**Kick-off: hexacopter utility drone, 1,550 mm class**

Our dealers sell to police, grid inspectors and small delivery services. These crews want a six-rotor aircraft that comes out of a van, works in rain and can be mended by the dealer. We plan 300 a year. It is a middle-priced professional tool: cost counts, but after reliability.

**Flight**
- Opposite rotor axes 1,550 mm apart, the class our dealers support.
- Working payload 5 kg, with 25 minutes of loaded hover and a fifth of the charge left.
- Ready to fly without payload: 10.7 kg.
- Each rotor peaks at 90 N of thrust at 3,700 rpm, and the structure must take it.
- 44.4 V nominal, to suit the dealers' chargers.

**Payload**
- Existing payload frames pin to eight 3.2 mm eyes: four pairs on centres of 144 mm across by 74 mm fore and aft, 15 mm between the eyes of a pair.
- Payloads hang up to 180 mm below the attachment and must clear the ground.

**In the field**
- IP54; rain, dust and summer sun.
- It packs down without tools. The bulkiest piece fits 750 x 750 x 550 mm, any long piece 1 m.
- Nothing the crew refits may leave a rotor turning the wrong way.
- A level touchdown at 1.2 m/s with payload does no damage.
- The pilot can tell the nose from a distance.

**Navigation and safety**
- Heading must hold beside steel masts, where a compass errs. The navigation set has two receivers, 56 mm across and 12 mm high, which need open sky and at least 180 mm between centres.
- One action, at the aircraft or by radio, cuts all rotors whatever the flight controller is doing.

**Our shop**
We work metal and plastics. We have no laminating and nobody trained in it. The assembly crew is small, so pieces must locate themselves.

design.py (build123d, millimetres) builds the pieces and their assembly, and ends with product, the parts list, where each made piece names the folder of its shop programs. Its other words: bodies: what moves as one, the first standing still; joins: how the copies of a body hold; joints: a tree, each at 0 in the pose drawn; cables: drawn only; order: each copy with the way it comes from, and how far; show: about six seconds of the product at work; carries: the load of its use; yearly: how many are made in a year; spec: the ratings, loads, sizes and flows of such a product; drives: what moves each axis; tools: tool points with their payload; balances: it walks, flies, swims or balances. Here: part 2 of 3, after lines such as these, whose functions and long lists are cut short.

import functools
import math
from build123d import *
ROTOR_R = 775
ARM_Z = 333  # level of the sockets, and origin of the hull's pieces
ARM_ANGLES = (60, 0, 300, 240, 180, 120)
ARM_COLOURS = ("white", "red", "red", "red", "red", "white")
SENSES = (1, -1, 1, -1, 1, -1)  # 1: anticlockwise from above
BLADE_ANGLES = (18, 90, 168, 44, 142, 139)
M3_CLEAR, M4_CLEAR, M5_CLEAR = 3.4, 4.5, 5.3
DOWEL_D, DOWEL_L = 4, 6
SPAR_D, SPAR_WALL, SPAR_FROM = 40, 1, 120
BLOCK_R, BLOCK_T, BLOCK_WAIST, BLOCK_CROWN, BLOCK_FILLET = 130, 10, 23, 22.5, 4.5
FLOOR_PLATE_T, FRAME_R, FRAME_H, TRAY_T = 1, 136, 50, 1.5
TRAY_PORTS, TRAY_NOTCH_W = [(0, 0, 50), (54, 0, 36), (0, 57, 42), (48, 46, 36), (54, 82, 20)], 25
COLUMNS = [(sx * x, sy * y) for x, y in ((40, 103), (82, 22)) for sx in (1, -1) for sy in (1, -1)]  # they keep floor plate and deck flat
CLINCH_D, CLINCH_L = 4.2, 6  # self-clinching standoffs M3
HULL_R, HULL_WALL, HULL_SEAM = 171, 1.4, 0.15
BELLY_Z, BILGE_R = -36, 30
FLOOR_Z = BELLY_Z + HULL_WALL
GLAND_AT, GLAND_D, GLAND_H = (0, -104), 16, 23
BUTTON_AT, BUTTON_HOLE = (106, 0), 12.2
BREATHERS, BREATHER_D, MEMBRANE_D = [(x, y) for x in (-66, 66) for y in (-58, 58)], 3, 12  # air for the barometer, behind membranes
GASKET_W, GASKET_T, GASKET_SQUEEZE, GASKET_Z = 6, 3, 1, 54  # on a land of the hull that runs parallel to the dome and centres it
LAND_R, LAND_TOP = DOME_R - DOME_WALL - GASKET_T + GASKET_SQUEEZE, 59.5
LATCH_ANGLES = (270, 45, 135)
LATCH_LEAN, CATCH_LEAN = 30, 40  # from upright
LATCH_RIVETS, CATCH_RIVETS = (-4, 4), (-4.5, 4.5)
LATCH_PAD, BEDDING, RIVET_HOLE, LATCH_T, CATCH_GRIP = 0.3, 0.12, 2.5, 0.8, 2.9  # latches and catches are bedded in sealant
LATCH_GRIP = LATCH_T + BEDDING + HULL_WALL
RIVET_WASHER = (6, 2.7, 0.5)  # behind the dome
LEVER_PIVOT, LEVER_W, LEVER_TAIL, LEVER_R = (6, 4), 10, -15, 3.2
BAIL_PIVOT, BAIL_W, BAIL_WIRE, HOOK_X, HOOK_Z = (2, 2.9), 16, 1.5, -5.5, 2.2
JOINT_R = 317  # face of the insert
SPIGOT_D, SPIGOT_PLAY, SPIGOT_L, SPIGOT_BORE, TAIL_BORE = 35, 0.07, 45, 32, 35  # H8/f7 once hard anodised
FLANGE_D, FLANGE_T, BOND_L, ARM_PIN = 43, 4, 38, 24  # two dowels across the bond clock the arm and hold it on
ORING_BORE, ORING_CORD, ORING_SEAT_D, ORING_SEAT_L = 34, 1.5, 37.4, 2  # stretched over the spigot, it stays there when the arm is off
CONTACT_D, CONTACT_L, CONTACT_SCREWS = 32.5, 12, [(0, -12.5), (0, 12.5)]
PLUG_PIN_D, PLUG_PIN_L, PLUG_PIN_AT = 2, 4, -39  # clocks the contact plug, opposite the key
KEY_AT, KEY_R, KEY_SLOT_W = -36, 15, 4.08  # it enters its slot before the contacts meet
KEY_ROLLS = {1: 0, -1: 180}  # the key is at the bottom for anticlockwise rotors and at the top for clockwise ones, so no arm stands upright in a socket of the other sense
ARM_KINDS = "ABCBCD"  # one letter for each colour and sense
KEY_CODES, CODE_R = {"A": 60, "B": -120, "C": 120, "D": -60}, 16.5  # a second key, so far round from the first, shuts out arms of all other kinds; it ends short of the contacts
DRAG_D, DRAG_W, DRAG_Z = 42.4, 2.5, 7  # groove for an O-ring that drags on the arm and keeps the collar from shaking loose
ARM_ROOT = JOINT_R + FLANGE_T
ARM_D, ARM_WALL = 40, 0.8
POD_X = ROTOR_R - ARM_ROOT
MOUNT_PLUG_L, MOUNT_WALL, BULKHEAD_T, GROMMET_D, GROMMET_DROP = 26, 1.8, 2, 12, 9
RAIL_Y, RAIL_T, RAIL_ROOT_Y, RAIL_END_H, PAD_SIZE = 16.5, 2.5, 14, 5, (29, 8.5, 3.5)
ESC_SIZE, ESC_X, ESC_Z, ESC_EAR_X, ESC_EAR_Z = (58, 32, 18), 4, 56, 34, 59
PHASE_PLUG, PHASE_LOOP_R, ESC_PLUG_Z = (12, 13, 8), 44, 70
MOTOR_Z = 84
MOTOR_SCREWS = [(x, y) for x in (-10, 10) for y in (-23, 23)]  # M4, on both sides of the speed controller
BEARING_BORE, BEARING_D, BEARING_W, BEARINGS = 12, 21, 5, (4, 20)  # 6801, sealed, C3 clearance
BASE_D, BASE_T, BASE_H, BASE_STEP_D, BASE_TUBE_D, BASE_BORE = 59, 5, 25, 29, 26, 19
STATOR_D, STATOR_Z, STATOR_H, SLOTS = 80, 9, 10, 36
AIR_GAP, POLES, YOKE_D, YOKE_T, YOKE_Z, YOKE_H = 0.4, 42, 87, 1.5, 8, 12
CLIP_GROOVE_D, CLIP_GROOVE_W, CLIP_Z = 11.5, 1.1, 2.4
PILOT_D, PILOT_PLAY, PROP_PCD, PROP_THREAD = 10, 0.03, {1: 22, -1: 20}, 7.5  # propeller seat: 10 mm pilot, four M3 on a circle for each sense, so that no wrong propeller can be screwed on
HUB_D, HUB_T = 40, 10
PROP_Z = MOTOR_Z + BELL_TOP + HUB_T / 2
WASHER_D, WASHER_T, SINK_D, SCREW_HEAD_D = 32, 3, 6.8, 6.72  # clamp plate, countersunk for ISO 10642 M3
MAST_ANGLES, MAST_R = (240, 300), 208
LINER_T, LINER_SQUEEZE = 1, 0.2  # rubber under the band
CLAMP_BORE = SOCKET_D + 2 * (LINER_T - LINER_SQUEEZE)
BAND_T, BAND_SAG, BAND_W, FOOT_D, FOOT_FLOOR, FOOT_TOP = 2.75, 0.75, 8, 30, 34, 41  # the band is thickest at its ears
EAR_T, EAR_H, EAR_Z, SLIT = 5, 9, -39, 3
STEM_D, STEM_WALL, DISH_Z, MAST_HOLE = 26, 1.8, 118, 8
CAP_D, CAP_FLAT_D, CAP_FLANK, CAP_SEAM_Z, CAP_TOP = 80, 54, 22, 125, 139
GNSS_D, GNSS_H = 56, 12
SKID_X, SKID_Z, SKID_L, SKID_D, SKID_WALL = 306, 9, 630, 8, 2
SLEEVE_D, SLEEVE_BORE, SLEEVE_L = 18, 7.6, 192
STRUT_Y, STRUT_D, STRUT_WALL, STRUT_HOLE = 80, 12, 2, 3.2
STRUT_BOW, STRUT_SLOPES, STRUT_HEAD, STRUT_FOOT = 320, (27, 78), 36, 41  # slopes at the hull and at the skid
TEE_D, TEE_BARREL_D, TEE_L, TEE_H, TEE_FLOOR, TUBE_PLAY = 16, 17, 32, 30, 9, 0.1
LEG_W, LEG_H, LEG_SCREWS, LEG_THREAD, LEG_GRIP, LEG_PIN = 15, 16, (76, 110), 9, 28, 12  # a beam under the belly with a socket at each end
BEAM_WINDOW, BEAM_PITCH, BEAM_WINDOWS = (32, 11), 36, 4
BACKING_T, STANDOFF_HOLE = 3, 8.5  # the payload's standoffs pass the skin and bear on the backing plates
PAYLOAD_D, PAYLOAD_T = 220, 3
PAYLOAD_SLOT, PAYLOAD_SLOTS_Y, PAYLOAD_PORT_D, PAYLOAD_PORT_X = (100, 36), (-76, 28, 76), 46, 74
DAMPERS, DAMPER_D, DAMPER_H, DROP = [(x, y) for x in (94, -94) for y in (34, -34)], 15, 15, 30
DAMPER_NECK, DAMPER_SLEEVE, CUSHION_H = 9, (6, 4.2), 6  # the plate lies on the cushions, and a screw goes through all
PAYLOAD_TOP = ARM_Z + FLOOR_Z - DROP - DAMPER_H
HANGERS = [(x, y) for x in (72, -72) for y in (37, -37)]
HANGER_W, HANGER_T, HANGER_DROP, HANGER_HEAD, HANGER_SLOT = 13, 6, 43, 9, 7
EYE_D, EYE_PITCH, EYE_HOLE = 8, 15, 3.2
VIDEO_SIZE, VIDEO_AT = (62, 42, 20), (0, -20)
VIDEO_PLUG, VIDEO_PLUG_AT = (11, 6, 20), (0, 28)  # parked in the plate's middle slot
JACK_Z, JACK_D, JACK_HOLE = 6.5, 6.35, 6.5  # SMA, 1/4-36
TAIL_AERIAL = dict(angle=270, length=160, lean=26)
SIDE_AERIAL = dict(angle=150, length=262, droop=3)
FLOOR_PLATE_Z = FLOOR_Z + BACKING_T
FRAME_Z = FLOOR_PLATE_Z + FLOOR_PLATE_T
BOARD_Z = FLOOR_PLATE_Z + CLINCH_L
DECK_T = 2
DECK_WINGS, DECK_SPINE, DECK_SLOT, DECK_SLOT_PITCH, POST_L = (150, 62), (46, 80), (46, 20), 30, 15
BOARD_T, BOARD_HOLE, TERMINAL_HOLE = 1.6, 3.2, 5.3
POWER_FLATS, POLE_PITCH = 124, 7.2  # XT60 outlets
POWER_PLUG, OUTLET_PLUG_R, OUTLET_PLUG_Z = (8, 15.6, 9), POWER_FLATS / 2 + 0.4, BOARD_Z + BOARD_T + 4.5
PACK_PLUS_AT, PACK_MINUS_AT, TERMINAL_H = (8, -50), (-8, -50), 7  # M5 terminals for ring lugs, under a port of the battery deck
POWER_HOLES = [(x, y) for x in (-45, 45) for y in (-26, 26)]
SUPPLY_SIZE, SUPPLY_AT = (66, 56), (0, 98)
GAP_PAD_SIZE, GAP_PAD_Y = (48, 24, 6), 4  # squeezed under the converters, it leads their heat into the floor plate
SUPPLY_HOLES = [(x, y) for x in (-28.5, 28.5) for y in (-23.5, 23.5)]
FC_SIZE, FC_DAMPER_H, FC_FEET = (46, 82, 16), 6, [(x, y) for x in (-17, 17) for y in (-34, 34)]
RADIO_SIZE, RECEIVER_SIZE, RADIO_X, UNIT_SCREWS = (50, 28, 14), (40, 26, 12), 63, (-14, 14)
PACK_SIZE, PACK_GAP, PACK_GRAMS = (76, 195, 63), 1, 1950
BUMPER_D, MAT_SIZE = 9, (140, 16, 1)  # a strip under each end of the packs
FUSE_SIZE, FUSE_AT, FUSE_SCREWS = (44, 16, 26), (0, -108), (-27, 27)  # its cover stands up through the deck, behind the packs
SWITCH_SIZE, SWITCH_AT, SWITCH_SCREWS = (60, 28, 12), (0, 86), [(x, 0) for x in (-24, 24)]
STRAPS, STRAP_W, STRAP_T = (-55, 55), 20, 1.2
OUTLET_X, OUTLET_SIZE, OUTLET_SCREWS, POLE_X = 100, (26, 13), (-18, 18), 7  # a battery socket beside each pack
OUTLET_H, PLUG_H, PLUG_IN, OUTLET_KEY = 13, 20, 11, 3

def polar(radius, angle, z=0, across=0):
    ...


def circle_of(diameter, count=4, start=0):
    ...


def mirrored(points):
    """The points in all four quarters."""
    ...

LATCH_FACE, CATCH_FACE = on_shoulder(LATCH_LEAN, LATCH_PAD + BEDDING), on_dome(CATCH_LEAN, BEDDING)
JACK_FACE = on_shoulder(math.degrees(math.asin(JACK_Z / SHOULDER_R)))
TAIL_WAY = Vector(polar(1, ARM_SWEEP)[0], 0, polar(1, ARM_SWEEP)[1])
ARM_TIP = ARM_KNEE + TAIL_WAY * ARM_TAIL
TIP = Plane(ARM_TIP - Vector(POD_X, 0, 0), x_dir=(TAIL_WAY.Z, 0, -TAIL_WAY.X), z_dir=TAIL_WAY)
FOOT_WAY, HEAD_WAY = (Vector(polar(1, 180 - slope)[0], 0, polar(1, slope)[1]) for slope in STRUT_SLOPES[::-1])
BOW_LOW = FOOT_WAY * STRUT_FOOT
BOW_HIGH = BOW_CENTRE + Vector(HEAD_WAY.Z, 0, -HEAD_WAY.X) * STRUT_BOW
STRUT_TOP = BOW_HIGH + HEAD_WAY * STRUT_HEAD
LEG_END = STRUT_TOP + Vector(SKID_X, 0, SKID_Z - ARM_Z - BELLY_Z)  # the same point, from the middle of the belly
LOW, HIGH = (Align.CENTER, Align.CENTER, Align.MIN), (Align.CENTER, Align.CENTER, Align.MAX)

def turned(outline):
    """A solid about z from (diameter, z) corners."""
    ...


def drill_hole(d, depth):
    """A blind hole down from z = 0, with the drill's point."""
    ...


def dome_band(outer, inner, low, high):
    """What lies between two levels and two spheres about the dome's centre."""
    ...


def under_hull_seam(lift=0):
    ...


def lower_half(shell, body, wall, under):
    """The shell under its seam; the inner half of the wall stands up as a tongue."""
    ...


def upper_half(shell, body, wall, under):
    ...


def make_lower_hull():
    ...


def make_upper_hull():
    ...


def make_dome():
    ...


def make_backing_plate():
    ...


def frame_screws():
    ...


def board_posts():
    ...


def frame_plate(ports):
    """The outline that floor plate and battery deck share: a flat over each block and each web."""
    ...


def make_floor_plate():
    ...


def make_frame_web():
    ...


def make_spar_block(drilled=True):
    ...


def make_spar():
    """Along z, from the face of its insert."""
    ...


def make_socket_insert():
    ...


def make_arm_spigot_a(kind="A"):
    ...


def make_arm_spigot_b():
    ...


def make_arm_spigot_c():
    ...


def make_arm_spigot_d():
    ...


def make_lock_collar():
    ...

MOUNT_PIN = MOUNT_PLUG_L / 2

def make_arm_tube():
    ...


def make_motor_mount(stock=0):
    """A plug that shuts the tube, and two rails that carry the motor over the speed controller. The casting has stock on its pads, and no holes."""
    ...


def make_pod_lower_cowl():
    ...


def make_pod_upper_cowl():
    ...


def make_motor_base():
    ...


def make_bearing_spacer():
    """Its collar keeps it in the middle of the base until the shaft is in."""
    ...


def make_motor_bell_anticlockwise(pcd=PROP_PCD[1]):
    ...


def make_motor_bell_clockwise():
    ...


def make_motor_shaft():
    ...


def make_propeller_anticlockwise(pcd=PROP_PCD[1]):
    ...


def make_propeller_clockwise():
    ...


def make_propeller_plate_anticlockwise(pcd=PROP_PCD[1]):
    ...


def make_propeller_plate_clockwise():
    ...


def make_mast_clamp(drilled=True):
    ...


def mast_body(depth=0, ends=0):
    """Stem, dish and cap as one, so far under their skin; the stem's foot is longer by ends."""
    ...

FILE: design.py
def under_mast_seam(lift=0):
    return under_hull_seam(CAP_SEAM_Z + lift)


def make_mast_stem():
    half = lower_half(mast_body() - mast_body(STEM_WALL, 1), mast_body, STEM_WALL, under_mast_seam)
    with BuildPart() as stem:
        add(half)
    return stem.part


def make_mast_cap():
    half = upper_half(mast_body() - mast_body(STEM_WALL, 1), mast_body, STEM_WALL, under_mast_seam)
    with BuildPart() as cap:
        add(half)
    return cap.part


# ======== Landing gear
LEG_MOUTH, LEG_PIN_AT = LEG_END - HEAD_WAY * LEG_GRIP, LEG_END - HEAD_WAY * LEG_PIN


def make_leg_beam(drilled=True):
    """It carries the struts' bending from side to side, so that the belly only rests on it."""
    across = Vector(HEAD_WAY.Z, 0, -HEAD_WAY.X) * (STRUT_D / 2 + 3)
    bore, core = drill_hole(STRUT_D + TUBE_PLAY, LEG_GRIP), drill_hole(3.3, LEG_THREAD + 1.3)
    chin, brow = LEG_MOUTH - across, LEG_MOUTH + across
    throat = chin + HEAD_WAY * ((-LEG_H - chin.Z) / HEAD_WAY.Z)
    end = [(throat.X, -LEG_H), (chin.X, chin.Z), (brow.X, brow.Z), (LEG_SCREWS[1] + 10, 0)]
    with BuildPart() as beam:
        with BuildSketch(Plane.XZ) as side:
            Polygon(*end, *[(-x, z) for x, z in end[::-1]], align=None)
            fillet(side.vertices().sort_by_distance((0, -LEG_H))[:2], 12)
            with Locations((0, -LEG_H / 2)), GridLocations(BEAM_PITCH, 1, BEAM_WINDOWS, 1):
                SlotOverall(*BEAM_WINDOW, mode=Mode.SUBTRACT)
        extrude(amount=LEG_W / 2, both=True)
        if drilled:
            with PolarLocations(0, 2):
                with Locations(Plane(LEG_MOUTH, z_dir=-HEAD_WAY)):
                    add(bore, mode=Mode.SUBTRACT)
                with Locations(*[(x, 0, 0) for x in LEG_SCREWS]):
                    Hole(2, LEG_THREAD)  # M4
                    add(core, mode=Mode.SUBTRACT)
                with Locations(LEG_PIN_AT):
                    Cylinder(M3_CLEAR / 2, 2 * LEG_W, rotation=(90, 0, 0), mode=Mode.SUBTRACT)
    return beam.part


def make_strut():
    foot = FOOT_WAY * TEE_FLOOR
    with BuildPart() as strut:
        with BuildLine() as path:
            Line(foot, BOW_LOW)
            TangentArc(BOW_LOW, BOW_HIGH, tangent=FOOT_WAY)
            Line(BOW_HIGH, STRUT_TOP)
        with BuildSketch(Plane(foot, z_dir=FOOT_WAY)):
            Circle(STRUT_D / 2)
            Circle(STRUT_D / 2 - STRUT_WALL, mode=Mode.SUBTRACT)
        sweep(path=path.line)
        with Locations(STRUT_TOP - HEAD_WAY * LEG_PIN):
            Cylinder(STRUT_HOLE / 2, 2 * STRUT_D, rotation=(90, 0, 0), mode=Mode.SUBTRACT)
    return strut.part


def make_skid_tee(drilled=True):
    bore = drill_hole(STRUT_D + TUBE_PLAY, TEE_H - TEE_FLOOR)
    with BuildPart() as tee:
        Cylinder(TEE_BARREL_D / 2, TEE_L, rotation=(90, 0, 0))
        Cylinder(TEE_D / 2, TEE_H, align=LOW)
        chamfer(tee.edges().filter_by(GeomType.CIRCLE).filter_by(lambda edge: edge.length > 2 * TEE_D), 0.6)
        if drilled:
            Cylinder((SKID_D + TUBE_PLAY) / 2, 2 * TEE_L, rotation=(90, 0, 0), mode=Mode.SUBTRACT)
            with Locations((0, 0, TEE_H)):
                add(bore, mode=Mode.SUBTRACT)
            Cylinder(1.5, TEE_D, rotation=(0, -90, 0), align=LOW, mode=Mode.SUBTRACT)  # M3
    return tee.part


def hose(outside, bore, length):
    with BuildPart() as part:
        with BuildSketch():
            Circle(outside / 2)
            Circle(bore / 2, mode=Mode.SUBTRACT)
        extrude(amount=length)
    return part.part


def make_skid_tube():
    return hose(SKID_D, SKID_D - 2 * SKID_WALL, SKID_L)


def make_skid_sleeve():
    return hose(SLEEVE_D, SLEEVE_BORE, SLEEVE_L)


# ======== Payload mount and decks
def make_payload_plate():
    with BuildPart() as plate:
        with BuildSketch():
            Circle(PAYLOAD_D / 2)
            with Locations(*[(0, y) for y in PAYLOAD_SLOTS_Y]):
                SlotOverall(*PAYLOAD_SLOT, mode=Mode.SUBTRACT)
            with PolarLocations(PAYLOAD_PORT_X, 2):
                Circle(PAYLOAD_PORT_D / 2, mode=Mode.SUBTRACT)
            with Locations(*DAMPERS):
                Circle(DAMPER_NECK / 2, mode=Mode.SUBTRACT)
            with Locations(*HANGERS, *[(VIDEO_AT[0] + x, VIDEO_AT[1]) for x in UNIT_SCREWS]):
                Circle(M3_CLEAR / 2, mode=Mode.SUBTRACT)
        extrude(amount=PAYLOAD_T)
    return plate.part


def make_payload_hanger(drilled=True):
    eye_y, waist = EYE_D / 2 - HANGER_DROP, 10 - HANGER_DROP
    with BuildPart() as hanger:
        with BuildSketch() as outline:
            with Locations((0, (eye_y + 1) / 2)):
                Rectangle(HANGER_W, -eye_y - 1)
            with Locations((EYE_PITCH / 2, eye_y), (-EYE_PITCH / 2, eye_y)):
                Circle(EYE_D / 2)
            fillet([v for v in outline.vertices() if v.Y < -1 and abs(v.X) < HANGER_W / 2 + 0.1 and v.Y > eye_y + 0.5], 2.2)
            with Locations((0, (waist - HANGER_HEAD) / 2)):
                SlotOverall(-waist - HANGER_HEAD, HANGER_SLOT, rotation=90, mode=Mode.SUBTRACT)
        extrude(amount=HANGER_T / 2, both=True)
        with Locations((EYE_PITCH / 2, eye_y), (-EYE_PITCH / 2, eye_y)):
            Hole(EYE_HOLE / 2)
        if drilled:
            Cylinder(1.5, HANGER_HEAD + 2, rotation=(90, 0, 0), align=LOW, mode=Mode.SUBTRACT)  # M3
    return hanger.part


def unit_screws():
    return [(side * RADIO_X, y) for side in (-1, 1) for y in UNIT_SCREWS]


def make_avionics_deck():
    with BuildPart() as deck:
        with BuildSketch() as outline:
            Rectangle(*DECK_WINGS)
            Rectangle(*DECK_SPINE)
            fillet(outline.vertices(), 4)
            with GridLocations(DECK_SLOT_PITCH, 1, 3, 1):
                SlotOverall(*DECK_SLOT, rotation=90, mode=Mode.SUBTRACT)
            with Locations(*POWER_HOLES, *FC_FEET, *unit_screws()):
                Circle(M3_CLEAR / 2, mode=Mode.SUBTRACT)
        extrude(amount=DECK_T)
    return deck.part


PACKS_W = 2 * PACK_SIZE[0] + PACK_GAP


def deck_screws():
    """Those of the battery sockets, then of the fuse."""
    return [(side * OUTLET_X, y) for side in (1, -1) for y in OUTLET_SCREWS] + [(FUSE_AT[0] + x, FUSE_AT[1]) for x in FUSE_SCREWS]


def switch_posts():
    return [(SWITCH_AT[0] + x, SWITCH_AT[1] + y) for x, y in SWITCH_SCREWS]


def make_battery_deck():
    """The frame's lid. It comes out through the hatch with sockets, fuse and switch on it."""
    outline = frame_plate(TRAY_PORTS)
    with BuildPart() as deck:
        with BuildSketch():
            add(outline)
            with PolarLocations(FRAME_R, len(ARM_ANGLES)):  # over the spars' crowns
                RectangleRounded(2 * (FRAME_R - SPAR_FROM + 0.5), TRAY_NOTCH_W, 4, mode=Mode.SUBTRACT)
            with Locations(*[(side * (PACKS_W / 2 + 1), y) for side in (1, -1) for y in STRAPS]):
                RectangleRounded(4, STRAP_W + 3, 1.5, mode=Mode.SUBTRACT)
            with PolarLocations(OUTLET_X, 2):
                RectangleRounded(OUTLET_SIZE[1] + 0.6, OUTLET_SIZE[0] + 0.6, 2, mode=Mode.SUBTRACT)
            with Locations(FUSE_AT):
                RectangleRounded(FUSE_SIZE[0] + 0.6, FUSE_SIZE[1] + 0.6, 3, mode=Mode.SUBTRACT)
            with Locations(*deck_screws()):
                Circle(M3_CLEAR / 2, mode=Mode.SUBTRACT)
            with Locations(*switch_posts()):
                Circle(CLINCH_D / 2, mode=Mode.SUBTRACT)
        extrude(amount=TRAY_T)
    return deck.part


def make_power_board():
    with BuildPart() as board:
        with BuildSketch() as outline:
            RegularPolygon(POWER_FLATS / 2, 6, major_radius=False, rotation=30)
            fillet(outline.vertices(), 15)
            with Locations(*POWER_HOLES):
                Circle(BOARD_HOLE / 2, mode=Mode.SUBTRACT)
            with Locations(PACK_PLUS_AT, PACK_MINUS_AT):
                Circle(TERMINAL_HOLE / 2, mode=Mode.SUBTRACT)
        extrude(amount=BOARD_T)
    return board.part


def make_supply_board():
    with BuildPart() as board:
        with BuildSketch():
            RectangleRounded(*SUPPLY_SIZE, 3)
            with Locations(*SUPPLY_HOLES):
                Circle(BOARD_HOLE / 2, mode=Mode.SUBTRACT)
        extrude(amount=BOARD_T)
    return board.part


def make_stator_stack():
    with BuildPart() as stack:
        with BuildSketch(Plane.XY.offset(STATOR_Z)):
            Circle(STATOR_D / 2)
            Circle(STATOR_D / 2 - 1.4, mode=Mode.SUBTRACT)
            with PolarLocations(STATOR_D / 2, SLOTS, start_angle=180 / SLOTS):
                Rectangle(4, 1.6, mode=Mode.SUBTRACT)
            with PolarLocations(STATOR_D / 2 - 5.2, SLOTS):
                Rectangle(9, 2.4)
            Circle(STATOR_D / 2 - 9)
            Circle(STATOR_D / 2 - 12, mode=Mode.SUBTRACT)
            with PolarLocations(21.5, 6):  # its spider
                Rectangle(15, 2.5)
            Circle(BASE_TUBE_D / 2 + 2)
            Circle(BASE_TUBE_D / 2 + 0.02, mode=Mode.SUBTRACT)
        extrude(amount=STATOR_H)
        chamfer(stack.edges().filter_by(GeomType.CIRCLE).sort_by(SortBy.RADIUS)[:2], 0.4)
    return stack.part


COIL_R, COIL_END = STATOR_D / 2 - 5.1, 2.4


def make_stator_winding():
    with BuildPart() as winding:
        with Locations((0, 0, STATOR_Z + STATOR_H / 2)):
            with PolarLocations(COIL_R, SLOTS):
                Box(6.6, 5, STATOR_H + 2 * COIL_END)
                Box(8, 2.4, STATOR_H, mode=Mode.SUBTRACT)
        with BuildSketch(Plane.XY.offset(STATOR_Z - COIL_END)):  # the ring that joins the coils
            Circle(COIL_R + 1.5)
            Circle(COIL_R - 1.5, mode=Mode.SUBTRACT)
        extrude(amount=-1)
    return winding.part


def make_magnet_ring():
    inner = STATOR_D / 2 + AIR_GAP
    with BuildPart() as ring:
        with BuildSketch(Plane.XY.offset(YOKE_Z)):
            Circle(YOKE_D / 2 - 0.02)
            Circle(YOKE_D / 2 - YOKE_T, mode=Mode.SUBTRACT)
            with PolarLocations(inner + 0.9, POLES):
                Rectangle(1.8, 5)
        extrude(amount=YOKE_H)
        chamfer(ring.edges().filter_by(GeomType.CIRCLE).sort_by(SortBy.RADIUS)[-2:], 0.3)
    return ring.part


def make_bearing_inner():
    return hose(14.9, BEARING_BORE, BEARING_W)


def make_bearing_outer():
    return turned([(BEARING_D - 0.6, 0), (BEARING_D, 0.3), (BEARING_D, BEARING_W - 0.3), (BEARING_D - 0.6, BEARING_W), (18.4, BEARING_W), (18.4, BEARING_W - 0.3), (15.2, BEARING_W - 0.3), (15.2, 0.3), (18.4, 0.3), (18.4, 0)])


def make_circlip():
    inner = CLIP_GROOVE_D / 2
    with BuildPart() as ring:
        with BuildSketch():
            with Locations((0, 0.36)):
                Circle(inner + 1.44)
            with Locations((0, -0.6 * inner)):
                Rectangle(10.1, inner + 3.3, align=(Align.CENTER, Align.MAX))
            Circle(inner + 3.3, mode=Mode.INTERSECT)
            Circle(inner, mode=Mode.SUBTRACT)
            Rectangle(3.3, 3 * inner, align=(Align.CENTER, Align.MAX), mode=Mode.SUBTRACT)
            with Locations((-3.35, -6.5), (3.35, -6.5)):
                Circle(0.85, mode=Mode.SUBTRACT)
        extrude(amount=1)
    return ring.part


def make_shim(thickness):
    return hose(18, BEARING_BORE + 0.1, thickness)


def make_speed_controller():
    with BuildPart() as controller:
        with BuildSketch():
            RectangleRounded(*ESC_SIZE[:2], 3)
        extrude(amount=ESC_SIZE[2])
        with GridLocations(1, 5, 1, 6):  # fins
            Box(ESC_SIZE[0], 3, 5, mode=Mode.SUBTRACT)
        with BuildSketch(Plane.XY.offset(ESC_EAR_Z - ESC_Z)):
            SlotCenterToCenter(2 * ESC_EAR_X, 8)
            with Locations((ESC_EAR_X, 0), (-ESC_EAR_X, 0)):
                Circle(1.6, mode=Mode.SUBTRACT)
        extrude(amount=2)
    return controller.part


POWER_PINS, SIGNAL_PINS, PIN_L, CONTACT_SINK = [(0, -5), (0, 5)], [(-8, -2), (-8, 2)], 8, 3.5


def key_groove():
    """It lets both halves of the contact set pass the key."""
    with BuildPart() as groove:
        with Locations((KEY_R - 0.3, 0, 0)):
            Box(DOWEL_D, DOWEL_D + 0.6, CONTACT_L, align=(Align.MIN, Align.CENTER, Align.MIN))
    return groove.part


def make_contact_socket():
    """Its sprung contacts float, each behind a funnel."""
    top, groove = CONTACT_L - 0.5, key_groove()
    with BuildPart() as socket:
        Cylinder(CONTACT_D / 2, top, align=LOW)  # it passes the second key
        chamfer(socket.edges().filter_by(GeomType.CIRCLE), 0.5)
        for d, pins in ((4, POWER_PINS), (1.5, SIGNAL_PINS)):
            with Locations(*[(x, y, top) for x, y in pins]):
                CounterSinkHole(d / 2 + 0.02, d / 2 + 0.8, PIN_L, counter_sink_angle=60)
        with Locations(*[(x, y, top) for x, y in CONTACT_SCREWS]):
            CounterBoreHole(M3_CLEAR / 2, 3, CONTACT_SINK)
        add(groove, mode=Mode.SUBTRACT)
    return socket.part


def make_contact_plug():
    groove = key_groove()
    with BuildPart() as plug:
        Cylinder(CONTACT_D / 2, CONTACT_L, align=LOW)
        chamfer(plug.edges().group_by(Axis.Z)[-1], 0.2)
        for d, pins in ((4, POWER_PINS), (1.5, SIGNAL_PINS)):
            with Locations(*pins):
                add(turned([(0, 0), (d, 0), (d, 0.3 * d - PIN_L), (0.5 * d, -PIN_L), (0, -PIN_L)]))
        add(groove, mode=Mode.SUBTRACT)
        with Locations(Location((-CONTACT_D / 2, 0, SPIGOT_L + PLUG_PIN_AT), (0, -90, 0))):
            Hole(PLUG_PIN_D / 2, PLUG_PIN_L - 1)
    return plug.part


GROMMET_LEADS = [(1, -2.4, 3.5), (1, 2.4, 3.5), (-3.2, 0, 2)]  # (x, y, diameter)


def make_arm_grommet():
    with BuildPart() as grommet:
        add(turned([(0, 1.5), (GROMMET_D + 2.5, 1.5), (GROMMET_D + 2.5, 0), (GROMMET_D + 1, 0), (GROMMET_D + 1, -BULKHEAD_T), (GROMMET_D + 2, -BULKHEAD_T), (GROMMET_D - 1, -BULKHEAD_T - 2), (0, -BULKHEAD_T - 2)]))
        for x, y, d in GROMMET_LEADS:
            with Locations((x, y)):
                Hole(d / 2)
    return grommet.part


def make_oring(bore):
    with BuildPart() as ring:
        Torus((bore + ORING_CORD) / 2, ORING_CORD / 2)
    return ring.part


def cased_unit(size, screws):
    """An electronic unit in its case, with M3 holes in its underside."""
    with BuildPart() as unit:
        with BuildSketch():
            RectangleRounded(*size[:2], 3)
        extrude(amount=size[2])
        chamfer(unit.edges().group_by(Axis.Z)[-1], 1)
        with Locations(*screws):
            Cylinder(1.5, 7, align=LOW, mode=Mode.SUBTRACT)
    return unit.part


def make_satellite_receiver():
    return turned([(0, 0), (GNSS_D, 0), (GNSS_D, GNSS_H - 3), (GNSS_D - 6, GNSS_H), (0, GNSS_H)])


def make_battery_pack():
    with BuildPart() as pack:
        Box(*PACK_SIZE, align=LOW)
        fillet(pack.edges(), 5)
    return pack.part


def make_pack_mat():
    with BuildPart() as mat:
        Box(*MAT_SIZE, align=LOW)
    return mat.part


def make_gap_pad():
    with BuildPart() as pad:
        Box(*GAP_PAD_SIZE, align=LOW)
    return pad.part


def make_battery_strap():
    height = PACK_SIZE[2] + MAT_SIZE[2] + TRAY_T
    with BuildPart() as strap:
        with BuildSketch(Plane.XZ) as loop:
            Rectangle(PACKS_W, height, align=(Align.CENTER, Align.MIN))
            fillet(loop.vertices().group_by(Axis.Y)[-1], 5)
            inside = loop.sketch_local
            offset(amount=STRAP_T)
            add(inside, mode=Mode.SUBTRACT)
        extrude(loop.sketch, amount=STRAP_W / 2, both=True)
    return strap.part


def keyed_outline(play=0):
    """The section of the battery plug's nose. Two corners at the minus end are cut off, so that it goes in one way only."""
    with BuildSketch() as outline:
        Rectangle(OUTLET_SIZE[0] - 2 + 2 * play, OUTLET_SIZE[1] - 2 + 2 * play)
        chamfer(outline.vertices().group_by(Axis.X)[0], OUTLET_KEY)
    return outline.sketch


def make_battery_socket():
    """The aircraft's half: two pins, sunk in a keyed shroud."""
    well = keyed_outline(0.1)
    with BuildPart() as socket:
        with BuildSketch():
            RectangleRounded(*OUTLET_SIZE, 1.5)
        extrude(amount=OUTLET_H, both=True)
        with BuildSketch():
            RectangleRounded(2 * OUTLET_SCREWS[1] + 8, OUTLET_SIZE[1] + 2, 3)
            with Locations(*[(x, 0) for x in OUTLET_SCREWS]):
                Circle(1.5, mode=Mode.SUBTRACT)
        extrude(amount=-4)
        with BuildSketch(Plane.XY.offset(OUTLET_H)):
            add(well)
        extrude(amount=-PLUG_IN - 0.5, mode=Mode.SUBTRACT)
        with Locations(*[(x, 0, OUTLET_H - PLUG_IN - 0.5) for x in (POLE_X, -POLE_X)]):
            add(turned([(0, 0), (7, 0), (7, PLUG_IN - 2), (5, PLUG_IN - 1), (0, PLUG_IN - 1)]))
    return socket.part


def make_battery_plug():
    """The pack's half, which is live: its two contacts are sunk in the nose."""
    nose = keyed_outline()
    with BuildPart() as plug:
        with BuildSketch():
            RectangleRounded(*OUTLET_SIZE, 1.5)
        extrude(amount=PLUG_H)
        extrude(nose, amount=-PLUG_IN)
        with Locations(*[Location((x, 0, -PLUG_IN), (180, 0, 0)) for x in (POLE_X, -POLE_X)]):
            CounterBoreHole(3.48, 3.7, 2, PLUG_IN)
    return plug.part


def make_main_switch():
    with BuildPart() as switch:
        with BuildSketch():
            RectangleRounded(*SWITCH_SIZE[:2], 3)
        extrude(amount=SWITCH_SIZE[2])
        with Locations(*[(x, y, SWITCH_SIZE[2]) for x, y in SWITCH_SCREWS]):
            CounterBoreHole(M3_CLEAR / 2, 3.2, SWITCH_SIZE[2] - 2)
    return switch.part


def make_controller_damper():
    """A rubber buffer with two M3 studs."""
    return turned([(0, -6), (3, -6), (3, 0), (8, 0), (8, 1), (7, FC_DAMPER_H / 2), (8, FC_DAMPER_H - 1), (8, FC_DAMPER_H), (3, FC_DAMPER_H), (3, FC_DAMPER_H + 6), (0, FC_DAMPER_H + 6)])


def make_payload_damper():
    """The upper half of a bush mount, with its neck and steel sleeve."""
    (sleeve, bore), foot = DAMPER_SLEEVE, -PAYLOAD_T - CUSHION_H
    return turned([(bore, foot), (sleeve, foot), (sleeve, -PAYLOAD_T), (DAMPER_NECK, -PAYLOAD_T), (DAMPER_NECK, 0), (DAMPER_D, 0), (DAMPER_D, 1.2), (0.85 * DAMPER_D, DAMPER_H / 2),
                   (DAMPER_D, DAMPER_H - 1.2), (DAMPER_D, DAMPER_H), (bore, DAMPER_H)])


def make_payload_cushion():
    """Its lower half, on a steel washer."""
    return turned([(DAMPER_SLEEVE[1], -1), (DAMPER_D, -1), (DAMPER_D, CUSHION_H), (DAMPER_SLEEVE[0], CUSHION_H), (DAMPER_SLEEVE[0], 0), (DAMPER_SLEEVE[1], 0)])


def make_mast_grommet():
    return turned([(2.4, 1.5), (11, 1.5), (11, 0), (MAST_HOLE + 0.6, 0), (MAST_HOLE + 0.6, -4.6), (MAST_HOLE - 1, -5), (2.4, -5)])


def make_clamp_liner():
    with BuildPart() as liner:
        with BuildSketch(Plane.YZ):
            Circle(CLAMP_BORE / 2)
            Circle(CLAMP_BORE / 2 - LINER_T, mode=Mode.SUBTRACT)
            Rectangle(MAST_HOLE + 4, CLAMP_BORE, align=(Align.CENTER, Align.MIN), mode=Mode.SUBTRACT)
        extrude(amount=BAND_W / 2, both=True)
    return liner.part


def make_dome_gasket():
    return dome_band(LAND_R + GASKET_T, LAND_R, GASKET_Z, GASKET_Z + GASKET_W * math.cos(math.radians(CATCH_LEAN)))


def make_membrane():
    return turned([(0, 0), (MEMBRANE_D, 0), (MEMBRANE_D, 0.3), (0, 0.3)])


def make_main_fuse():
    """A panel holder: its terminals hang under the deck, and its cover comes off from above."""
    with BuildPart() as holder:
        with BuildSketch():
            RectangleRounded(*FUSE_SIZE[:2], 3)
        extrude(amount=FUSE_SIZE[2] / 2, both=True)
        chamfer(holder.edges().group_by(Axis.Z)[-1], 1)
        with BuildSketch():
            SlotCenterToCenter(2 * FUSE_SCREWS[1], 8)
            with Locations(*[(x, 0) for x in FUSE_SCREWS]):
                Circle(1.5, mode=Mode.SUBTRACT)
        extrude(amount=-4)
    return holder.part


def make_standoff(thread, flats, length, stud=0):
    with BuildPart() as standoff:
        with BuildSketch():
            RegularPolygon(flats / 2, 6, major_radius=False, rotation=30)
        extrude(amount=length)
        with Locations((0, 0, length)):
            Hole(thread / 2, 6.5 if stud else length)
        if stud:
            Cylinder(thread / 2, stud, align=HIGH)
    return standoff.part


def make_nut(thread, flats, height):
    return make_standoff(thread, flats, height)

def make_cable_gland():
    with BuildPart() as gland:
        add(turned([(8, -7), (GLAND_D, -7), (GLAND_D, 0), (19, 0), (19, 1), (GLAND_D, 1), (GLAND_D, 10), (18.6, 10), (18.6, 19), (13, GLAND_H), (8, GLAND_H)]))
        with BuildSketch(Plane.XY.offset(1), Plane.XY.offset(10)):
            RegularPolygon(9.5, 6, major_radius=False)
            Circle(6, mode=Mode.SUBTRACT)
        extrude(amount=4.5)
    return gland.part


def make_arming_button():
    return turned([(0, -1.8), (9, -1.8), (9, -1.5), (12.4, -1.5), (14, -0.7), (14, 0), (12, 0), (12, 12), (10, 12), (10, 18), (0, 18)])


def make_antenna_jack():
    back = -HULL_WALL - 0.12
    return turned([(0, back - 8), (4, back - 8), (4, back - 2), (9, back - 2), (9, back), (JACK_D, back), (JACK_D, 8), (0, 8)])


KNUCKLE = 16


def make_antenna(length, thick, thin, bend):
    """A rod antenna on its SMA plug, bent at the knuckle from z toward x."""
    with BuildPart() as antenna:
        add(turned([(JACK_D, 2.5), (10, 2.5), (10, 11), (9, 11), (9, KNUCKLE), (0, KNUCKLE), (0, 8), (JACK_D, 8)]))
        with Locations(Location((0, 0, KNUCKLE), (0, bend, 0))):
            add(turned([(0, -5.5), (thick - 2, -5.5), (thick, -4.5), (thick, 0.2 * length), (thin, length - 2), (thin - 3, length), (0, length)]))
    return antenna.part


def make_end_plug():
    bore = SKID_D - 2 * SKID_WALL
    return turned([(0, -10), (bore - 1, -10), (bore + 0.2, -9), (bore + 0.2, 0), (SKID_D + 0.4, 0), (SKID_D + 0.4, 2), (SKID_D - 2, 3.5), (0, 3.5)])


def make_lead_plug(size):
    """As far as it stands out of its socket"""
    with BuildPart() as plug:
        Box(*size, align=HIGH)
        chamfer(plug.edges().filter_by(Axis.Z), 0.5)
    return plug.part


# The latch, shut: x runs up the hull's shoulder. The bail's pull passes under the lever's pivot, past dead centre.
def make_latch_base():
    wide = LEVER_W - 2 * LATCH_T - 0.4
    with BuildPart() as base:
        with Locations((0.2, 0)):
            Box(16.4, wide, LATCH_T, align=LOW)
        with BuildSketch(Plane.XZ):
            with Locations(LEVER_PIVOT):
                Circle(2.1)
                Rectangle(4.2, LEVER_PIVOT[1], align=(Align.CENTER, Align.MAX))
        extrude(amount=wide / 2, both=True)
        with Locations((LEVER_PIVOT[0], 0, LATCH_T)):
            Box(6, wide - 2 * LATCH_T, 10, align=LOW, mode=Mode.SUBTRACT)
        with Locations(*[(x, 0) for x in LATCH_RIVETS]):
            Hole(RIVET_HOLE / 2)
        with Locations((LEVER_PIVOT[0], 0, LEVER_PIVOT[1])):
            Cylinder(0.8, LEVER_W + 0.8, rotation=(90, 0, 0))
    return base.part


def make_latch_lever():
    top = LEVER_PIVOT[1] + LEVER_R
    with BuildPart() as lever:
        with BuildSketch(Plane.XZ):
            with Locations(LEVER_PIVOT):
                Circle(LEVER_R)
            Polygon((LEVER_PIVOT[0], top), (LEVER_TAIL, top), (LEVER_TAIL, top - 1.6), (0, 1), (LEVER_PIVOT[0], 1), align=None)
        extrude(amount=LEVER_W / 2, both=True)
        with Locations((0, 0, top - LATCH_T)):
            Box(-4 * LEVER_TAIL, LEVER_W - 2 * LATCH_T, top, align=HIGH, mode=Mode.SUBTRACT)
        for (x, z), d in ((LEVER_PIVOT, 1.6), (BAIL_PIVOT, BAIL_WIRE)):
            with Locations((x, 0, z)):
                Cylinder(d / 2 + 0.03, 2 * LEVER_W, rotation=(90, 0, 0), mode=Mode.SUBTRACT)
    return lever.part


def make_latch_bail():
    bar = LATCH_FACE.to_local_coords(CATCH_FACE.from_local_coords((HOOK_X + BAIL_WIRE / 2, 0, HOOK_Z)))
    (x, z), y, end = BAIL_PIVOT, (BAIL_W - BAIL_WIRE) / 2, LEVER_W / 2 - LATCH_T
    with BuildPart() as bail:
        with BuildLine() as path:
            FilletPolyline((x, -end, z), (x, -y, z), (bar.X, -y, bar.Z), (bar.X, y, bar.Z), (x, y, z), (x, end, z), radius=BAIL_WIRE)
        with BuildSketch(Plane((x, -end, z), z_dir=(0, -1, 0))):
            Circle(BAIL_WIRE / 2)
        sweep(path=path.line)
    return bail.part


def make_latch_catch():
    with BuildPart() as catch:
        with BuildSketch():
            SlotCenterToCenter(CATCH_RIVETS[1] - CATCH_RIVETS[0] + 2, 7, rotation=90)
            Rectangle(-HOOK_X, 8, align=(Align.MAX, Align.CENTER))
            with Locations(*[(0, y) for y in CATCH_RIVETS]):
                Circle(RIVET_HOLE / 2, mode=Mode.SUBTRACT)
        extrude(amount=LATCH_T)
        with BuildSketch(Plane.XZ):
            crook = HOOK_Z + BAIL_WIRE / 2
            Polygon((HOOK_X, 0), (HOOK_X, crook - 0.3), (HOOK_X + 1.2, crook + 0.5), (HOOK_X + 0.8, crook + 1.2), (HOOK_X - LATCH_T, crook + 0.1), (HOOK_X - LATCH_T, 0), align=None)
        extrude(amount=4, both=True)
    return catch.part


# ======== Standard parts
def make_rivet(grip):
    return turned([(1.5, 1), (3.6, 0.8), (5, 0.35), (5, 0), (2.4, 0), (2.4, -grip), (3.5, -grip - 0.1), (3.5, -grip - 1.2), (2.6, -grip - 2.4), (0, -grip - 2.4), (0, 0.3), (1.5, 0.3)])


def keyed(outline, flats, top, depth):
    with BuildPart() as screw:
        add(turned(outline))
        with BuildSketch(Plane.XY.offset(top)):
            RegularPolygon(flats / 2, 6, major_radius=False)
        extrude(amount=-depth, mode=Mode.SUBTRACT)
    return screw.part


def shank(d, length):
    return [(d, 0.12 * d - length), (0.76 * d, -length), (0, -length)]


def make_button_screw(d, length):
    return keyed([(0, 0.55 * d), (0.8 * d, 0.55 * d), (1.4 * d, 0.4 * d), (1.9 * d, 0.1 * d), (1.9 * d, 0), (d, 0), *shank(d, length)], {3: 2, 4: 2.5, 5: 3}[d], 0.55 * d, 0.35 * d)


def make_cap_screw(d, length):
    head = {3: 5.5, 4: 7}[d]
    return keyed([(0, d), (0.9 * head, d), (head, 0.9 * d), (head, 0), (d, 0), *shank(d, length)], {3: 2.5, 4: 3}[d], d, 0.55 * d)


def make_countersunk_screw(d, length):
    return keyed([(0, 0), (2.24 * d, 0), (d, -0.62 * d), *shank(d, length)], 2, 0, 0.44 * d)


def make_set_screw(d, length):
    return keyed([(0, 0), (d, 0), *shank(d, length)], d / 2, 0, 0.4 * d)


def make_tapping_screw(length):
    with BuildPart() as screw:
        add(turned([(0, 2.4), (3.6, 2.4), (5.5, 1.4), (5.5, 0), (2.9, 0), (2.9, 2.3 - length), (0.6, -length), (0, -length)]))
        with Locations((0, 0, 2.4)):
            Box(3, 0.7, 2.6, mode=Mode.SUBTRACT)
            Box(0.7, 3, 2.6, mode=Mode.SUBTRACT)
    return screw.part


def make_lock_nut():
    with BuildPart() as nut:
        add(make_nut(3, 5.5, 2.4))
        add(turned([(3, 2.4), (5.2, 2.4), (5.2, 3.5), (4.4, 4), (3, 4)]))
    return nut.part


def make_clinch_standoff():
    return hose(CLINCH_D, 3, CLINCH_L)


def make_dowel(d=DOWEL_D, length=DOWEL_L):
    return turned([(0, 0), (0.8 * d, 0), (d, 0.1 * d), (d, length - 0.1 * d), (0.8 * d, length), (0, length)])


# ======== Places
HULL = Pos(0, 0, ARM_Z)
OUTWARD, OVER = Rot(0, 90, 0), Rot(180, 0, 0)
RADIALS = [Rot(0, 0, angle) * HULL for angle in ARM_ANGLES]
JOINTS = [radial * Pos(JOINT_R, 0, 0) * OUTWARD * Rot(0, 0, KEY_ROLLS[sense]) for radial, sense in zip(RADIALS, SENSES)]
BLOCKS = [radial * Pos(BLOCK_R, 0, 0) for radial in RADIALS]
ARMS = [radial * Pos(ARM_ROOT, 0, 0) for radial in RADIALS]
PODS = [arm * Pos(POD_X, 0, 0) for arm in ARMS]
TIPS = [pod * TIP.location for pod in PODS]
CONTROLLERS = [pod * Pos(ESC_X, 0, 0) for pod in PODS]
MOTORS = [pod * Pos(0, 0, MOTOR_Z) for pod in PODS]
ROTORS = [Pos(polar(ROTOR_R, angle, ARM_Z + MOTOR_Z)) * Rot(0, 0, blade) for angle, blade in zip(ARM_ANGLES, BLADE_ANGLES)]
HUBS = [rotor * Pos(0, 0, PROP_Z - MOTOR_Z) for rotor in ROTORS]
MASTS = [Rot(0, 0, angle) * HULL * Pos(MAST_R, 0, 0) for angle in MAST_ANGLES]
LATCHES = [Rot(0, 0, angle) * HULL * LATCH_FACE.location for angle in LATCH_ANGLES]
CATCHES = [Rot(0, 0, angle) * HULL * CATCH_FACE.location for angle in LATCH_ANGLES]
JACKS = [Rot(0, 0, aerial["angle"]) * HULL * JACK_FACE.location for aerial in (TAIL_AERIAL, SIDE_AERIAL)]
BELLY, FLOOR = ARM_Z + BELLY_Z, ARM_Z + FLOOR_Z
LEGS = [Rot(0, 0, side) * Pos(0, y, BELLY) for side in (0, 180) for y in (STRUT_Y, -STRUT_Y)]
FEET = [leg * Pos(SKID_X, 0, SKID_Z - BELLY) for leg in LEGS]
TEES = [foot * Rot(0, STRUT_SLOPES[1] - 90, 0) for foot in FEET]
SKIDS = [Pos(x, 0, SKID_Z) for x in (SKID_X, -SKID_X)]
FORE, AFT = Rot(-90, 0, 0), Rot(90, 0, 0)
BEAMS = LEGS[:2]
LEG_PINS = [leg * Pos(LEG_PIN_AT) * facing for leg, facing in zip(LEGS, (FORE, AFT) * 2)]
BACKINGS = [Rot(0, 0, side) * place for side in (0, 180) for place in (Pos(0, 0, FLOOR), Pos(0, 0, FLOOR + BACKING_T) * OVER)]
PLATE_Z, PLATE_TOP, BOARDS_Z, PAYLOAD_Z = ARM_Z + FLOOR_PLATE_Z, ARM_Z + FRAME_Z, ARM_Z + BOARD_Z, PAYLOAD_TOP - PAYLOAD_T
AVIONICS_Z, TRAY_Z = BOARDS_Z + BOARD_T + POST_L, PLATE_TOP + FRAME_H
DECK_TOP, TRAY_TOP = AVIONICS_Z + DECK_T, TRAY_Z + TRAY_T
FC_Z, SWITCH_Z = DECK_TOP + FC_DAMPER_H, TRAY_TOP - CLINCH_L
RADIO, RECEIVER = Pos(-RADIO_X, 0, DECK_TOP) * Rot(0, 0, 90), Pos(RADIO_X, 0, DECK_TOP) * Rot(0, 0, -90)
PACKS = [Rot(0, 0, side) * Pos((PACK_SIZE[0] + PACK_GAP) / 2, 0, TRAY_TOP + MAT_SIZE[2]) for side in (0, 180)]
OUTLETS = [Rot(0, 0, side) * Pos(OUTLET_X, 0, TRAY_Z) * Rot(0, 0, -90) for side in (0, 180)]  # plus is aft on the right, and forward on the left
POWER_PLUG_AT, SERVO_PLUG_AT = (27, -70, 166), (-20, -70, 189)


def coloured(places, colour):
    return [place for place, arm in zip(places, ARM_COLOURS) if arm == colour]


def turning(places, sense):
    return [place for place, way in zip(places, SENSES) if way == sense]


def of_kind(places, letter):
    return [place for place, kind in zip(places, ARM_KINDS) if kind == letter]


def spots(points, z):
    return [Pos(x, y, z) for x, y in points]


def each(places, *within):
    return [place * spot for place in places for spot in within]


def both_sides(radius, facing):
    """Two dowels in line, each from so far off the axis inward."""
    return [facing * turn * Pos(0, 0, radius - DOWEL_L) for turn in (Location(), OVER)]


ARM_PINS = each([Pos(ARM_PIN, 0, 0), Pos(ARM_TIP - TAIL_WAY * MOUNT_PIN)], *both_sides(ARM_D / 2 - 0.1, FORE))  # under the paint


def copies(piece, places):
    return [place * piece for place in places]


if __name__ == "__main__":
    tube, lower_cowl, upper_cowl, sleeve = make_arm_tube(), make_pod_lower_cowl(), make_pod_upper_cowl(), make_skid_sleeve()
    unit_holes, sleeve_from = [(x, 0) for x in UNIT_SCREWS], STRUT_Y + TEE_L / 2
    assembly = Compound(children=[
        HULL * make_lower_hull(),  # Lower hull-1
        HULL * make_upper_hull(),  # Upper hull-1
        HULL * make_dome(),  # Dome-1
        HULL * make_dome_gasket(),  # Dome gasket-1
        *copies(make_latch_base(), LATCHES),  # Latch base
        *copies(make_latch_lever(), LATCHES),  # Latch lever
        *copies(make_latch_bail(), LATCHES),  # Latch bail
        *copies(make_latch_catch(), CATCHES),  # Latch catch
        *copies(make_rivet(LATCH_GRIP), each(LATCHES, *[Pos(x, 0, LATCH_T - LATCH_GRIP) * OVER for x in LATCH_RIVETS])),  # Latch rivet
        *copies(make_rivet(CATCH_GRIP), each(CATCHES, *[Pos(0, y, LATCH_T) for y in CATCH_RIVETS])),  # Catch rivet
        *copies(hose(*RIVET_WASHER), each(CATCHES, *[Pos(0, y, LATCH_T - CATCH_GRIP) for y in CATCH_RIVETS])),  # Rivet washer
        *copies(make_membrane(), spots(BREATHERS, FLOOR)),  # Vent membrane
        *copies(make_backing_plate(), BACKINGS),  # Backing plate
        Pos(0, 0, PLATE_Z) * make_floor_plate(),  # Floor plate-1
        *copies(make_clinch_standoff(), spots(board_posts(), PLATE_Z) + each(spots(switch_posts(), TRAY_TOP), OVER)),  # Clinch standoff
        *copies(make_frame_web(), [Rot(0, 0, angle + 30) * Pos(0, 0, PLATE_TOP) for angle in ARM_ANGLES]),  # Frame web
        *copies(make_spar_block(), BLOCKS),  # Spar block
        *copies(make_spar(), JOINTS),  # Spar
        *copies(make_dowel(), each(BLOCKS, *both_sides(BLOCK_CROWN, Location()))),  # Spar pin
        *copies(make_button_screw(5, 10), each(spots(frame_screws(), PLATE_Z), OVER) + spots(frame_screws(), TRAY_TOP)),  # Frame screw
        *copies(make_standoff(3, 5.5, FRAME_H), spots(COLUMNS, PLATE_TOP)),  # Long standoff
        *copies(make_button_screw(3, 6), each(spots(COLUMNS, PLATE_Z), OVER)),  # Column screw
        Pos(*GLAND_AT, BELLY) * OVER * make_cable_gland(),  # Cable gland-1
        Pos(*GLAND_AT, FLOOR) * make_nut(GLAND_D, 22, 5),  # Gland nut-1
        Pos(*BUTTON_AT, BELLY) * make_arming_button(),  # Arming button-1
        Pos(*BUTTON_AT, FLOOR) * make_nut(12, 14, 3),  # Button nut-1
        *copies(make_antenna_jack(), JACKS),  # Antenna jack
        *copies(make_nut(JACK_D, 8, 2), JACKS),  # Jack nut
        JACKS[0] * Rot(0, 0, -TAIL_AERIAL["lean"]) * make_antenna(TAIL_AERIAL["length"], 11, 7.5, 90),  # Tail antenna-1
        JACKS[1] * make_antenna(SIDE_AERIAL["length"], 13, 9, -SIDE_AERIAL["droop"]),  # Side antenna-1
        *copies(make_socket_insert(), JOINTS),  # Socket insert
        *copies(make_dowel(), [joint * Rot(0, 0, angle) * Pos(r, 0, KEY_AT) * OUTWARD for joint, kind in zip(JOINTS, ARM_KINDS) for angle, r in ((0, KEY_R), (KEY_CODES[kind], CODE_R))]),  # Key pin
        *copies(make_contact_socket(), each(JOINTS, Pos(0, 0, -SPIGOT_L - CONTACT_L))),  # Contact socket
        *copies(make_contact_plug(), each(JOINTS, Pos(0, 0, -SPIGOT_L))),  # Contact plug
        *copies(make_cap_screw(3, 12), each(JOINTS, *spots(CONTACT_SCREWS, -SPIGOT_L - 0.5 - CONTACT_SINK))),  # Contact screw
        *copies(make_dowel(PLUG_PIN_D, PLUG_PIN_L), each(JOINTS, Pos(0.2 - SPIGOT_D / 2, 0, PLUG_PIN_AT) * OUTWARD)),  # Plug pin
        *copies(make_oring(ORING_BORE), each(JOINTS, Pos(0, 0, -ORING_SEAT_L / 2))),  # O-ring
        *copies(make_oring(ARM_D), each(JOINTS, Pos(0, 0, DRAG_Z))),  # Drag ring
        *copies(make_arm_spigot_a(), of_kind(JOINTS, "A")),  # Arm spigot A
        *copies(make_arm_spigot_b(), of_kind(JOINTS, "B")),  # Arm spigot B
        *copies(make_arm_spigot_c(), of_kind(JOINTS, "C")),  # Arm spigot C
        *copies(make_arm_spigot_d(), of_kind(JOINTS, "D")),  # Arm spigot D
        *copies(make_lock_collar(), JOINTS),  # Lock collar
        *copies(tube, coloured(ARMS, "red")),  # Red arm tube
        *copies(tube, coloured(ARMS, "white")),  # White arm tube
        *copies(make_dowel(), each(coloured(ARMS, "red"), *ARM_PINS)),  # Red arm pin
        *copies(make_dowel(), each(coloured(ARMS, "white"), *ARM_PINS)),  # White arm pin
        *copies(make_motor_mount(), PODS),  # Motor mount
        *copies(make_arm_grommet(), each(TIPS, Pos(GROMMET_DROP, 0, BULKHEAD_T))),  # Arm grommet
        *copies(lower_cowl, coloured(PODS, "red")),  # Red lower cowl
        *copies(upper_cowl, coloured(PODS, "red")),  # Red upper cowl
        *copies(lower_cowl, coloured(PODS, "white")),  # White lower cowl
        *copies(upper_cowl, coloured(PODS, "white")),  # White upper cowl
        *copies(make_speed_controller(), each(CONTROLLERS, Pos(0, 0, ESC_Z))),  # Speed controller
        *copies(make_tapping_screw(9.5), each(CONTROLLERS, *[Pos(side * ESC_EAR_X, 0, ESC_EAR_Z + 2) for side in (1, -1)])),  # Controller screw
        *copies(make_lead_plug(POWER_PLUG), each(CONTROLLERS, Pos(-ESC_SIZE[0] / 2, 0, ESC_PLUG_Z) * OUTWARD)),  # Controller plug
        *copies(make_lead_plug(PHASE_PLUG), each(CONTROLLERS, Pos(ESC_SIZE[0] / 2 + PHASE_PLUG[2], 0, ESC_PLUG_Z) * OUTWARD)),  # Phase plug
        *copies(make_cap_screw(4, 10), each(MOTORS, *each(spots(MOTOR_SCREWS, -PAD_SIZE[2]), OVER))),  # Motor screw
        *copies(make_motor_base(), MOTORS),  # Motor base
        *copies(make_stator_stack(), MOTORS),  # Stator stack
        *copies(make_stator_winding(), MOTORS),  # Stator winding
        *copies(make_bearing_outer(), each(MOTORS, *[Pos(0, 0, z) for z in BEARINGS])),  # Bearing outer ring
        *copies(make_bearing_inner(), each(ROTORS, *[Pos(0, 0, z) for z in BEARINGS])),  # Bearing inner ring
        *copies(make_bearing_spacer(), each(ROTORS, Pos(0, 0, BEARINGS[0] + BEARING_W))),  # Bearing spacer
        *copies(make_motor_shaft(), ROTORS),  # Motor shaft
        *copies(make_motor_bell_anticlockwise(), turning(ROTORS, 1)),  # Anticlockwise motor bell
        *copies(make_motor_bell_clockwise(), turning(ROTORS, -1)),  # Clockwise motor bell
        *copies(make_magnet_ring(), ROTORS),  # Magnet ring
        *copies(make_shim(1), each(ROTORS, Pos(0, 0, BASE_H))),  # Upper shim
        *copies(make_shim(0.5), each(ROTORS, Pos(0, 0, BEARINGS[0] - 0.5))),  # Lower shim
        *copies(make_circlip(), each(ROTORS, Pos(0, 0, CLIP_Z + 0.05))),  # Circlip
        *copies(make_propeller_anticlockwise(), turning(HUBS, 1)),  # Anticlockwise propeller
        *copies(make_propeller_clockwise(), turning(HUBS, -1)),  # Clockwise propeller
        *copies(make_propeller_plate_anticlockwise(), each(turning(HUBS, 1), Pos(0, 0, HUB_T / 2 - WASHER_T))),  # Anticlockwise propeller plate
        *copies(make_propeller_plate_clockwise(), each(turning(HUBS, -1), Pos(0, 0, HUB_T / 2 - WASHER_T))),  # Clockwise propeller plate
        *copies(make_countersunk_screw(3, 16), [spot for hub, sense in zip(HUBS, SENSES) for spot in each([hub], *spots(circle_of(PROP_PCD[sense], start=45), HUB_T / 2 - (SINK_D - SCREW_HEAD_D) / 2))]),  # Propeller screw
        *copies(make_mast_clamp(), MASTS),  # Mast clamp
        *copies(make_clamp_liner(), MASTS),  # Clamp liner
        *copies(make_cap_screw(3, 12), each(MASTS, Pos(0, EAR_T + SLIT / 2, EAR_Z) * FORE)),  # Clamp screw
        *copies(make_mast_grommet(), each(MASTS, Pos(0, 0, FOOT_FLOOR))),  # Mast grommet
        *copies(make_mast_stem(), MASTS),  # Mast stem
        *copies(make_mast_cap(), MASTS),  # Mast cap
        *copies(make_satellite_receiver(), each(MASTS, Pos(0, 0, DISH_Z + STEM_WALL))),  # Satellite receiver
        *copies(make_leg_beam(), BEAMS),  # Leg beam
        *copies(make_button_screw(4, 12), each(LEGS, *[Pos(x, 0, z - BELLY) for x, z in zip(LEG_SCREWS, (PLATE_TOP, PLATE_Z))])),  # Leg screw
        *copies(make_cap_screw(3, LEG_W + 5), each(LEG_PINS, Pos(0, 0, LEG_W / 2))),  # Strut screw
        *copies(make_lock_nut(), each(LEG_PINS, OVER * Pos(0, 0, LEG_W / 2))),  # Strut nut
        *copies(make_strut(), FEET),  # Strut
        *copies(make_skid_tee(), TEES),  # Skid tee
        *copies(make_set_screw(3, 4), each(TEES, Pos(-SKID_D / 2 - 4, 0, 0) * Rot(0, -90, 0))),  # Tee screw
        *copies(make_skid_tube(), each(SKIDS, Pos(0, -SKID_L / 2, 0) * FORE)),  # Skid tube
        *copies(sleeve, each(SKIDS, Pos(0, sleeve_from, 0) * FORE)),  # Red skid sleeve
        *copies(sleeve, each(SKIDS, Pos(0, -sleeve_from, 0) * AFT)),  # Black skid sleeve
        *copies(make_end_plug(), each(SKIDS, Pos(0, SKID_L / 2, 0) * FORE, Pos(0, -SKID_L / 2, 0) * AFT)),  # Skid plug
        *copies(make_standoff(4, 7, DROP), spots(DAMPERS, FLOOR - DROP)),  # Payload standoff
        *copies(make_button_screw(4, 12), spots(DAMPERS, PLATE_TOP)),  # Standoff screw
        *copies(make_payload_damper(), spots(DAMPERS, PAYLOAD_TOP)),  # Payload damper
        *copies(make_payload_cushion(), spots(DAMPERS, PAYLOAD_Z - CUSHION_H)),  # Payload cushion
        *copies(make_button_screw(4, 35), each(spots(DAMPERS, PAYLOAD_Z - CUSHION_H - 1), OVER)),  # Damper screw
        Pos(0, 0, PAYLOAD_Z) * make_payload_plate(),  # Payload plate-1
        *copies(make_payload_hanger(), each(spots(HANGERS, PAYLOAD_Z), AFT)),  # Payload hanger
        *copies(make_button_screw(3, 10), spots(HANGERS, PAYLOAD_TOP)),  # Hanger screw
        Pos(*VIDEO_AT, PAYLOAD_TOP) * cased_unit(VIDEO_SIZE, unit_holes),  # Video transmitter-1
        Pos(POWER_PLUG_AT) * make_lead_plug((10, 6, 16)),  # Payload power plug-1
        Pos(SERVO_PLUG_AT) * make_lead_plug((8, 3, 14)),  # Payload signal plug-1
        Pos(*VIDEO_PLUG_AT, PAYLOAD_TOP + VIDEO_PLUG[2] / 2) * make_lead_plug(VIDEO_PLUG),  # Payload video plug-1
        Pos(0, 0, BOARDS_Z) * make_power_board(),  # Power board-1
        *copies(make_lead_plug(POWER_PLUG), each(RADIALS, Pos(OUTLET_PLUG_R + POWER_PLUG[2], 0, OUTLET_PLUG_Z) * OUTWARD)),  # Outlet plug
        Pos(*SUPPLY_AT, PLATE_TOP) * Pos(0, GAP_PAD_Y) * make_gap_pad(),  # Gap pad-1
        Pos(*SUPPLY_AT, BOARDS_Z) * make_supply_board(),  # Supply board-1
        *copies(make_button_screw(3, 6), spots(board_posts()[4:], BOARDS_Z + BOARD_T) + spots(POWER_HOLES, DECK_TOP)),  # Board screw
        *copies(make_standoff(3, 5.5, POST_L, 6), spots(POWER_HOLES, BOARDS_Z + BOARD_T) + spots(COLUMNS, TRAY_TOP)),  # Short standoff
        Pos(0, 0, AVIONICS_Z) * make_avionics_deck(),  # Avionics deck-1
        *copies(make_controller_damper(), spots(FC_FEET, DECK_TOP)),  # Controller damper
        *copies(make_lock_nut(), each(spots(FC_FEET, AVIONICS_Z), OVER)),  # Damper nut
        Pos(0, 0, FC_Z) * cased_unit(FC_SIZE, FC_FEET),  # Flight controller-1
        RADIO * cased_unit(RADIO_SIZE, unit_holes),  # Data radio-1
        RECEIVER * cased_unit(RECEIVER_SIZE, unit_holes),  # Control receiver-1
        *copies(make_button_screw(3, 8), each(spots(unit_screws(), AVIONICS_Z) + spots([(VIDEO_AT[0] + x, VIDEO_AT[1]) for x in UNIT_SCREWS], PAYLOAD_Z), OVER)),  # Unit screw
        Pos(0, 0, TRAY_Z) * make_battery_deck(),  # Battery deck-1
        *copies(hose(BUMPER_D, 6, POST_L), spots(COLUMNS, TRAY_TOP)),  # Pack bumper
        *copies(make_pack_mat(), spots(mirrored([SWITCH_AT]), TRAY_TOP)),  # Pack mat
        Pos(*FUSE_AT, TRAY_Z) * make_main_fuse(),  # Main fuse-1
        Pos(*SWITCH_AT, SWITCH_Z) * OVER * make_main_switch(),  # Main switch-1
        *copies(make_battery_socket(), OUTLETS),  # Battery socket
        *copies(make_button_screw(3, 6), spots(deck_screws(), TRAY_TOP) + each(spots(switch_posts(), SWITCH_Z - 2), OVER)),  # Deck screw
        *copies(make_battery_plug(), each(OUTLETS, Pos(0, 0, OUTLET_H))),  # Battery plug
        *copies(make_battery_pack(), PACKS),  # Battery pack
        *copies(make_battery_strap(), spots([(0, y) for y in STRAPS], TRAY_Z)),  # Battery strap
    ])


# ======== Product
SIX, THREE = range(len(ARM_ANGLES)), range(len(LATCH_ANGLES))
UP, DOWN = [0, 0, 1], [0, 0, -1]
RED, WHITE, ANODISED = "#d8141e paint", "#f2f2ee paint", "#1c1c1e anodised aluminium"
AL6061, AL7075, LAMINATE = "aluminium 6061-T6", "aluminium 7075-T6", "phenolic laminate"
MOTOR = "frameless outrunner motor set 8010, 36 slots, 42 poles, 100 KV, 48 V, 32 A peak, coated stack and potted coils"
LATCH = "toggle latch 38 x 16, wire bail, stainless steel, 150 N"
RIVET = "blind rivet 2.4 x 6, dome, stainless steel, grip 2 to 4"  # set in sealant
XT60 = "keyed cable plug XT60, 2 poles, 30 A, 60 A peak"
BUSH = "two-piece silicone bush mount 15 mm for M4, with steel sleeve and washer"
BUTTON = "sealed push button 12 mm, latching, 36 V 2 A"
PROPELLER = "carbon propeller 29 x 9.5 inch, balanced, solid hub with a 10 mm bore"


def named(piece, count=1, group=0):
    """The names of one group of so many copies."""
    return [f"{piece}-{group * count + n + 1}" for n in range(count)]


def one(piece, k=0):
    return f"{piece}-{k + 1}"


def painted(piece, k):
    """The name of a red or white piece of arm k."""
    return one(f"{ARM_COLOURS[k].title()} {piece}", ARM_COLOURS[:k].count(ARM_COLOURS[k]))


def arm_pins(k):
    return named(f"{ARM_COLOURS[k].title()} arm pin", len(ARM_PINS), ARM_COLOURS[:k].count(ARM_COLOURS[k]))


def handed(piece, k):
    """The name of a piece of rotor k that differs with its sense."""
    return one(f"{'Anticlockwise' if SENSES[k] > 0 else 'Clockwise'} {piece}", k // 2)


def spigot_name(k):
    return one(f"Arm spigot {ARM_KINDS[k]}", ARM_KINDS[:k].count(ARM_KINDS[k]))


def point(place, *at):
    return [round(v, 3) for v in (place * Pos(*at)).position]
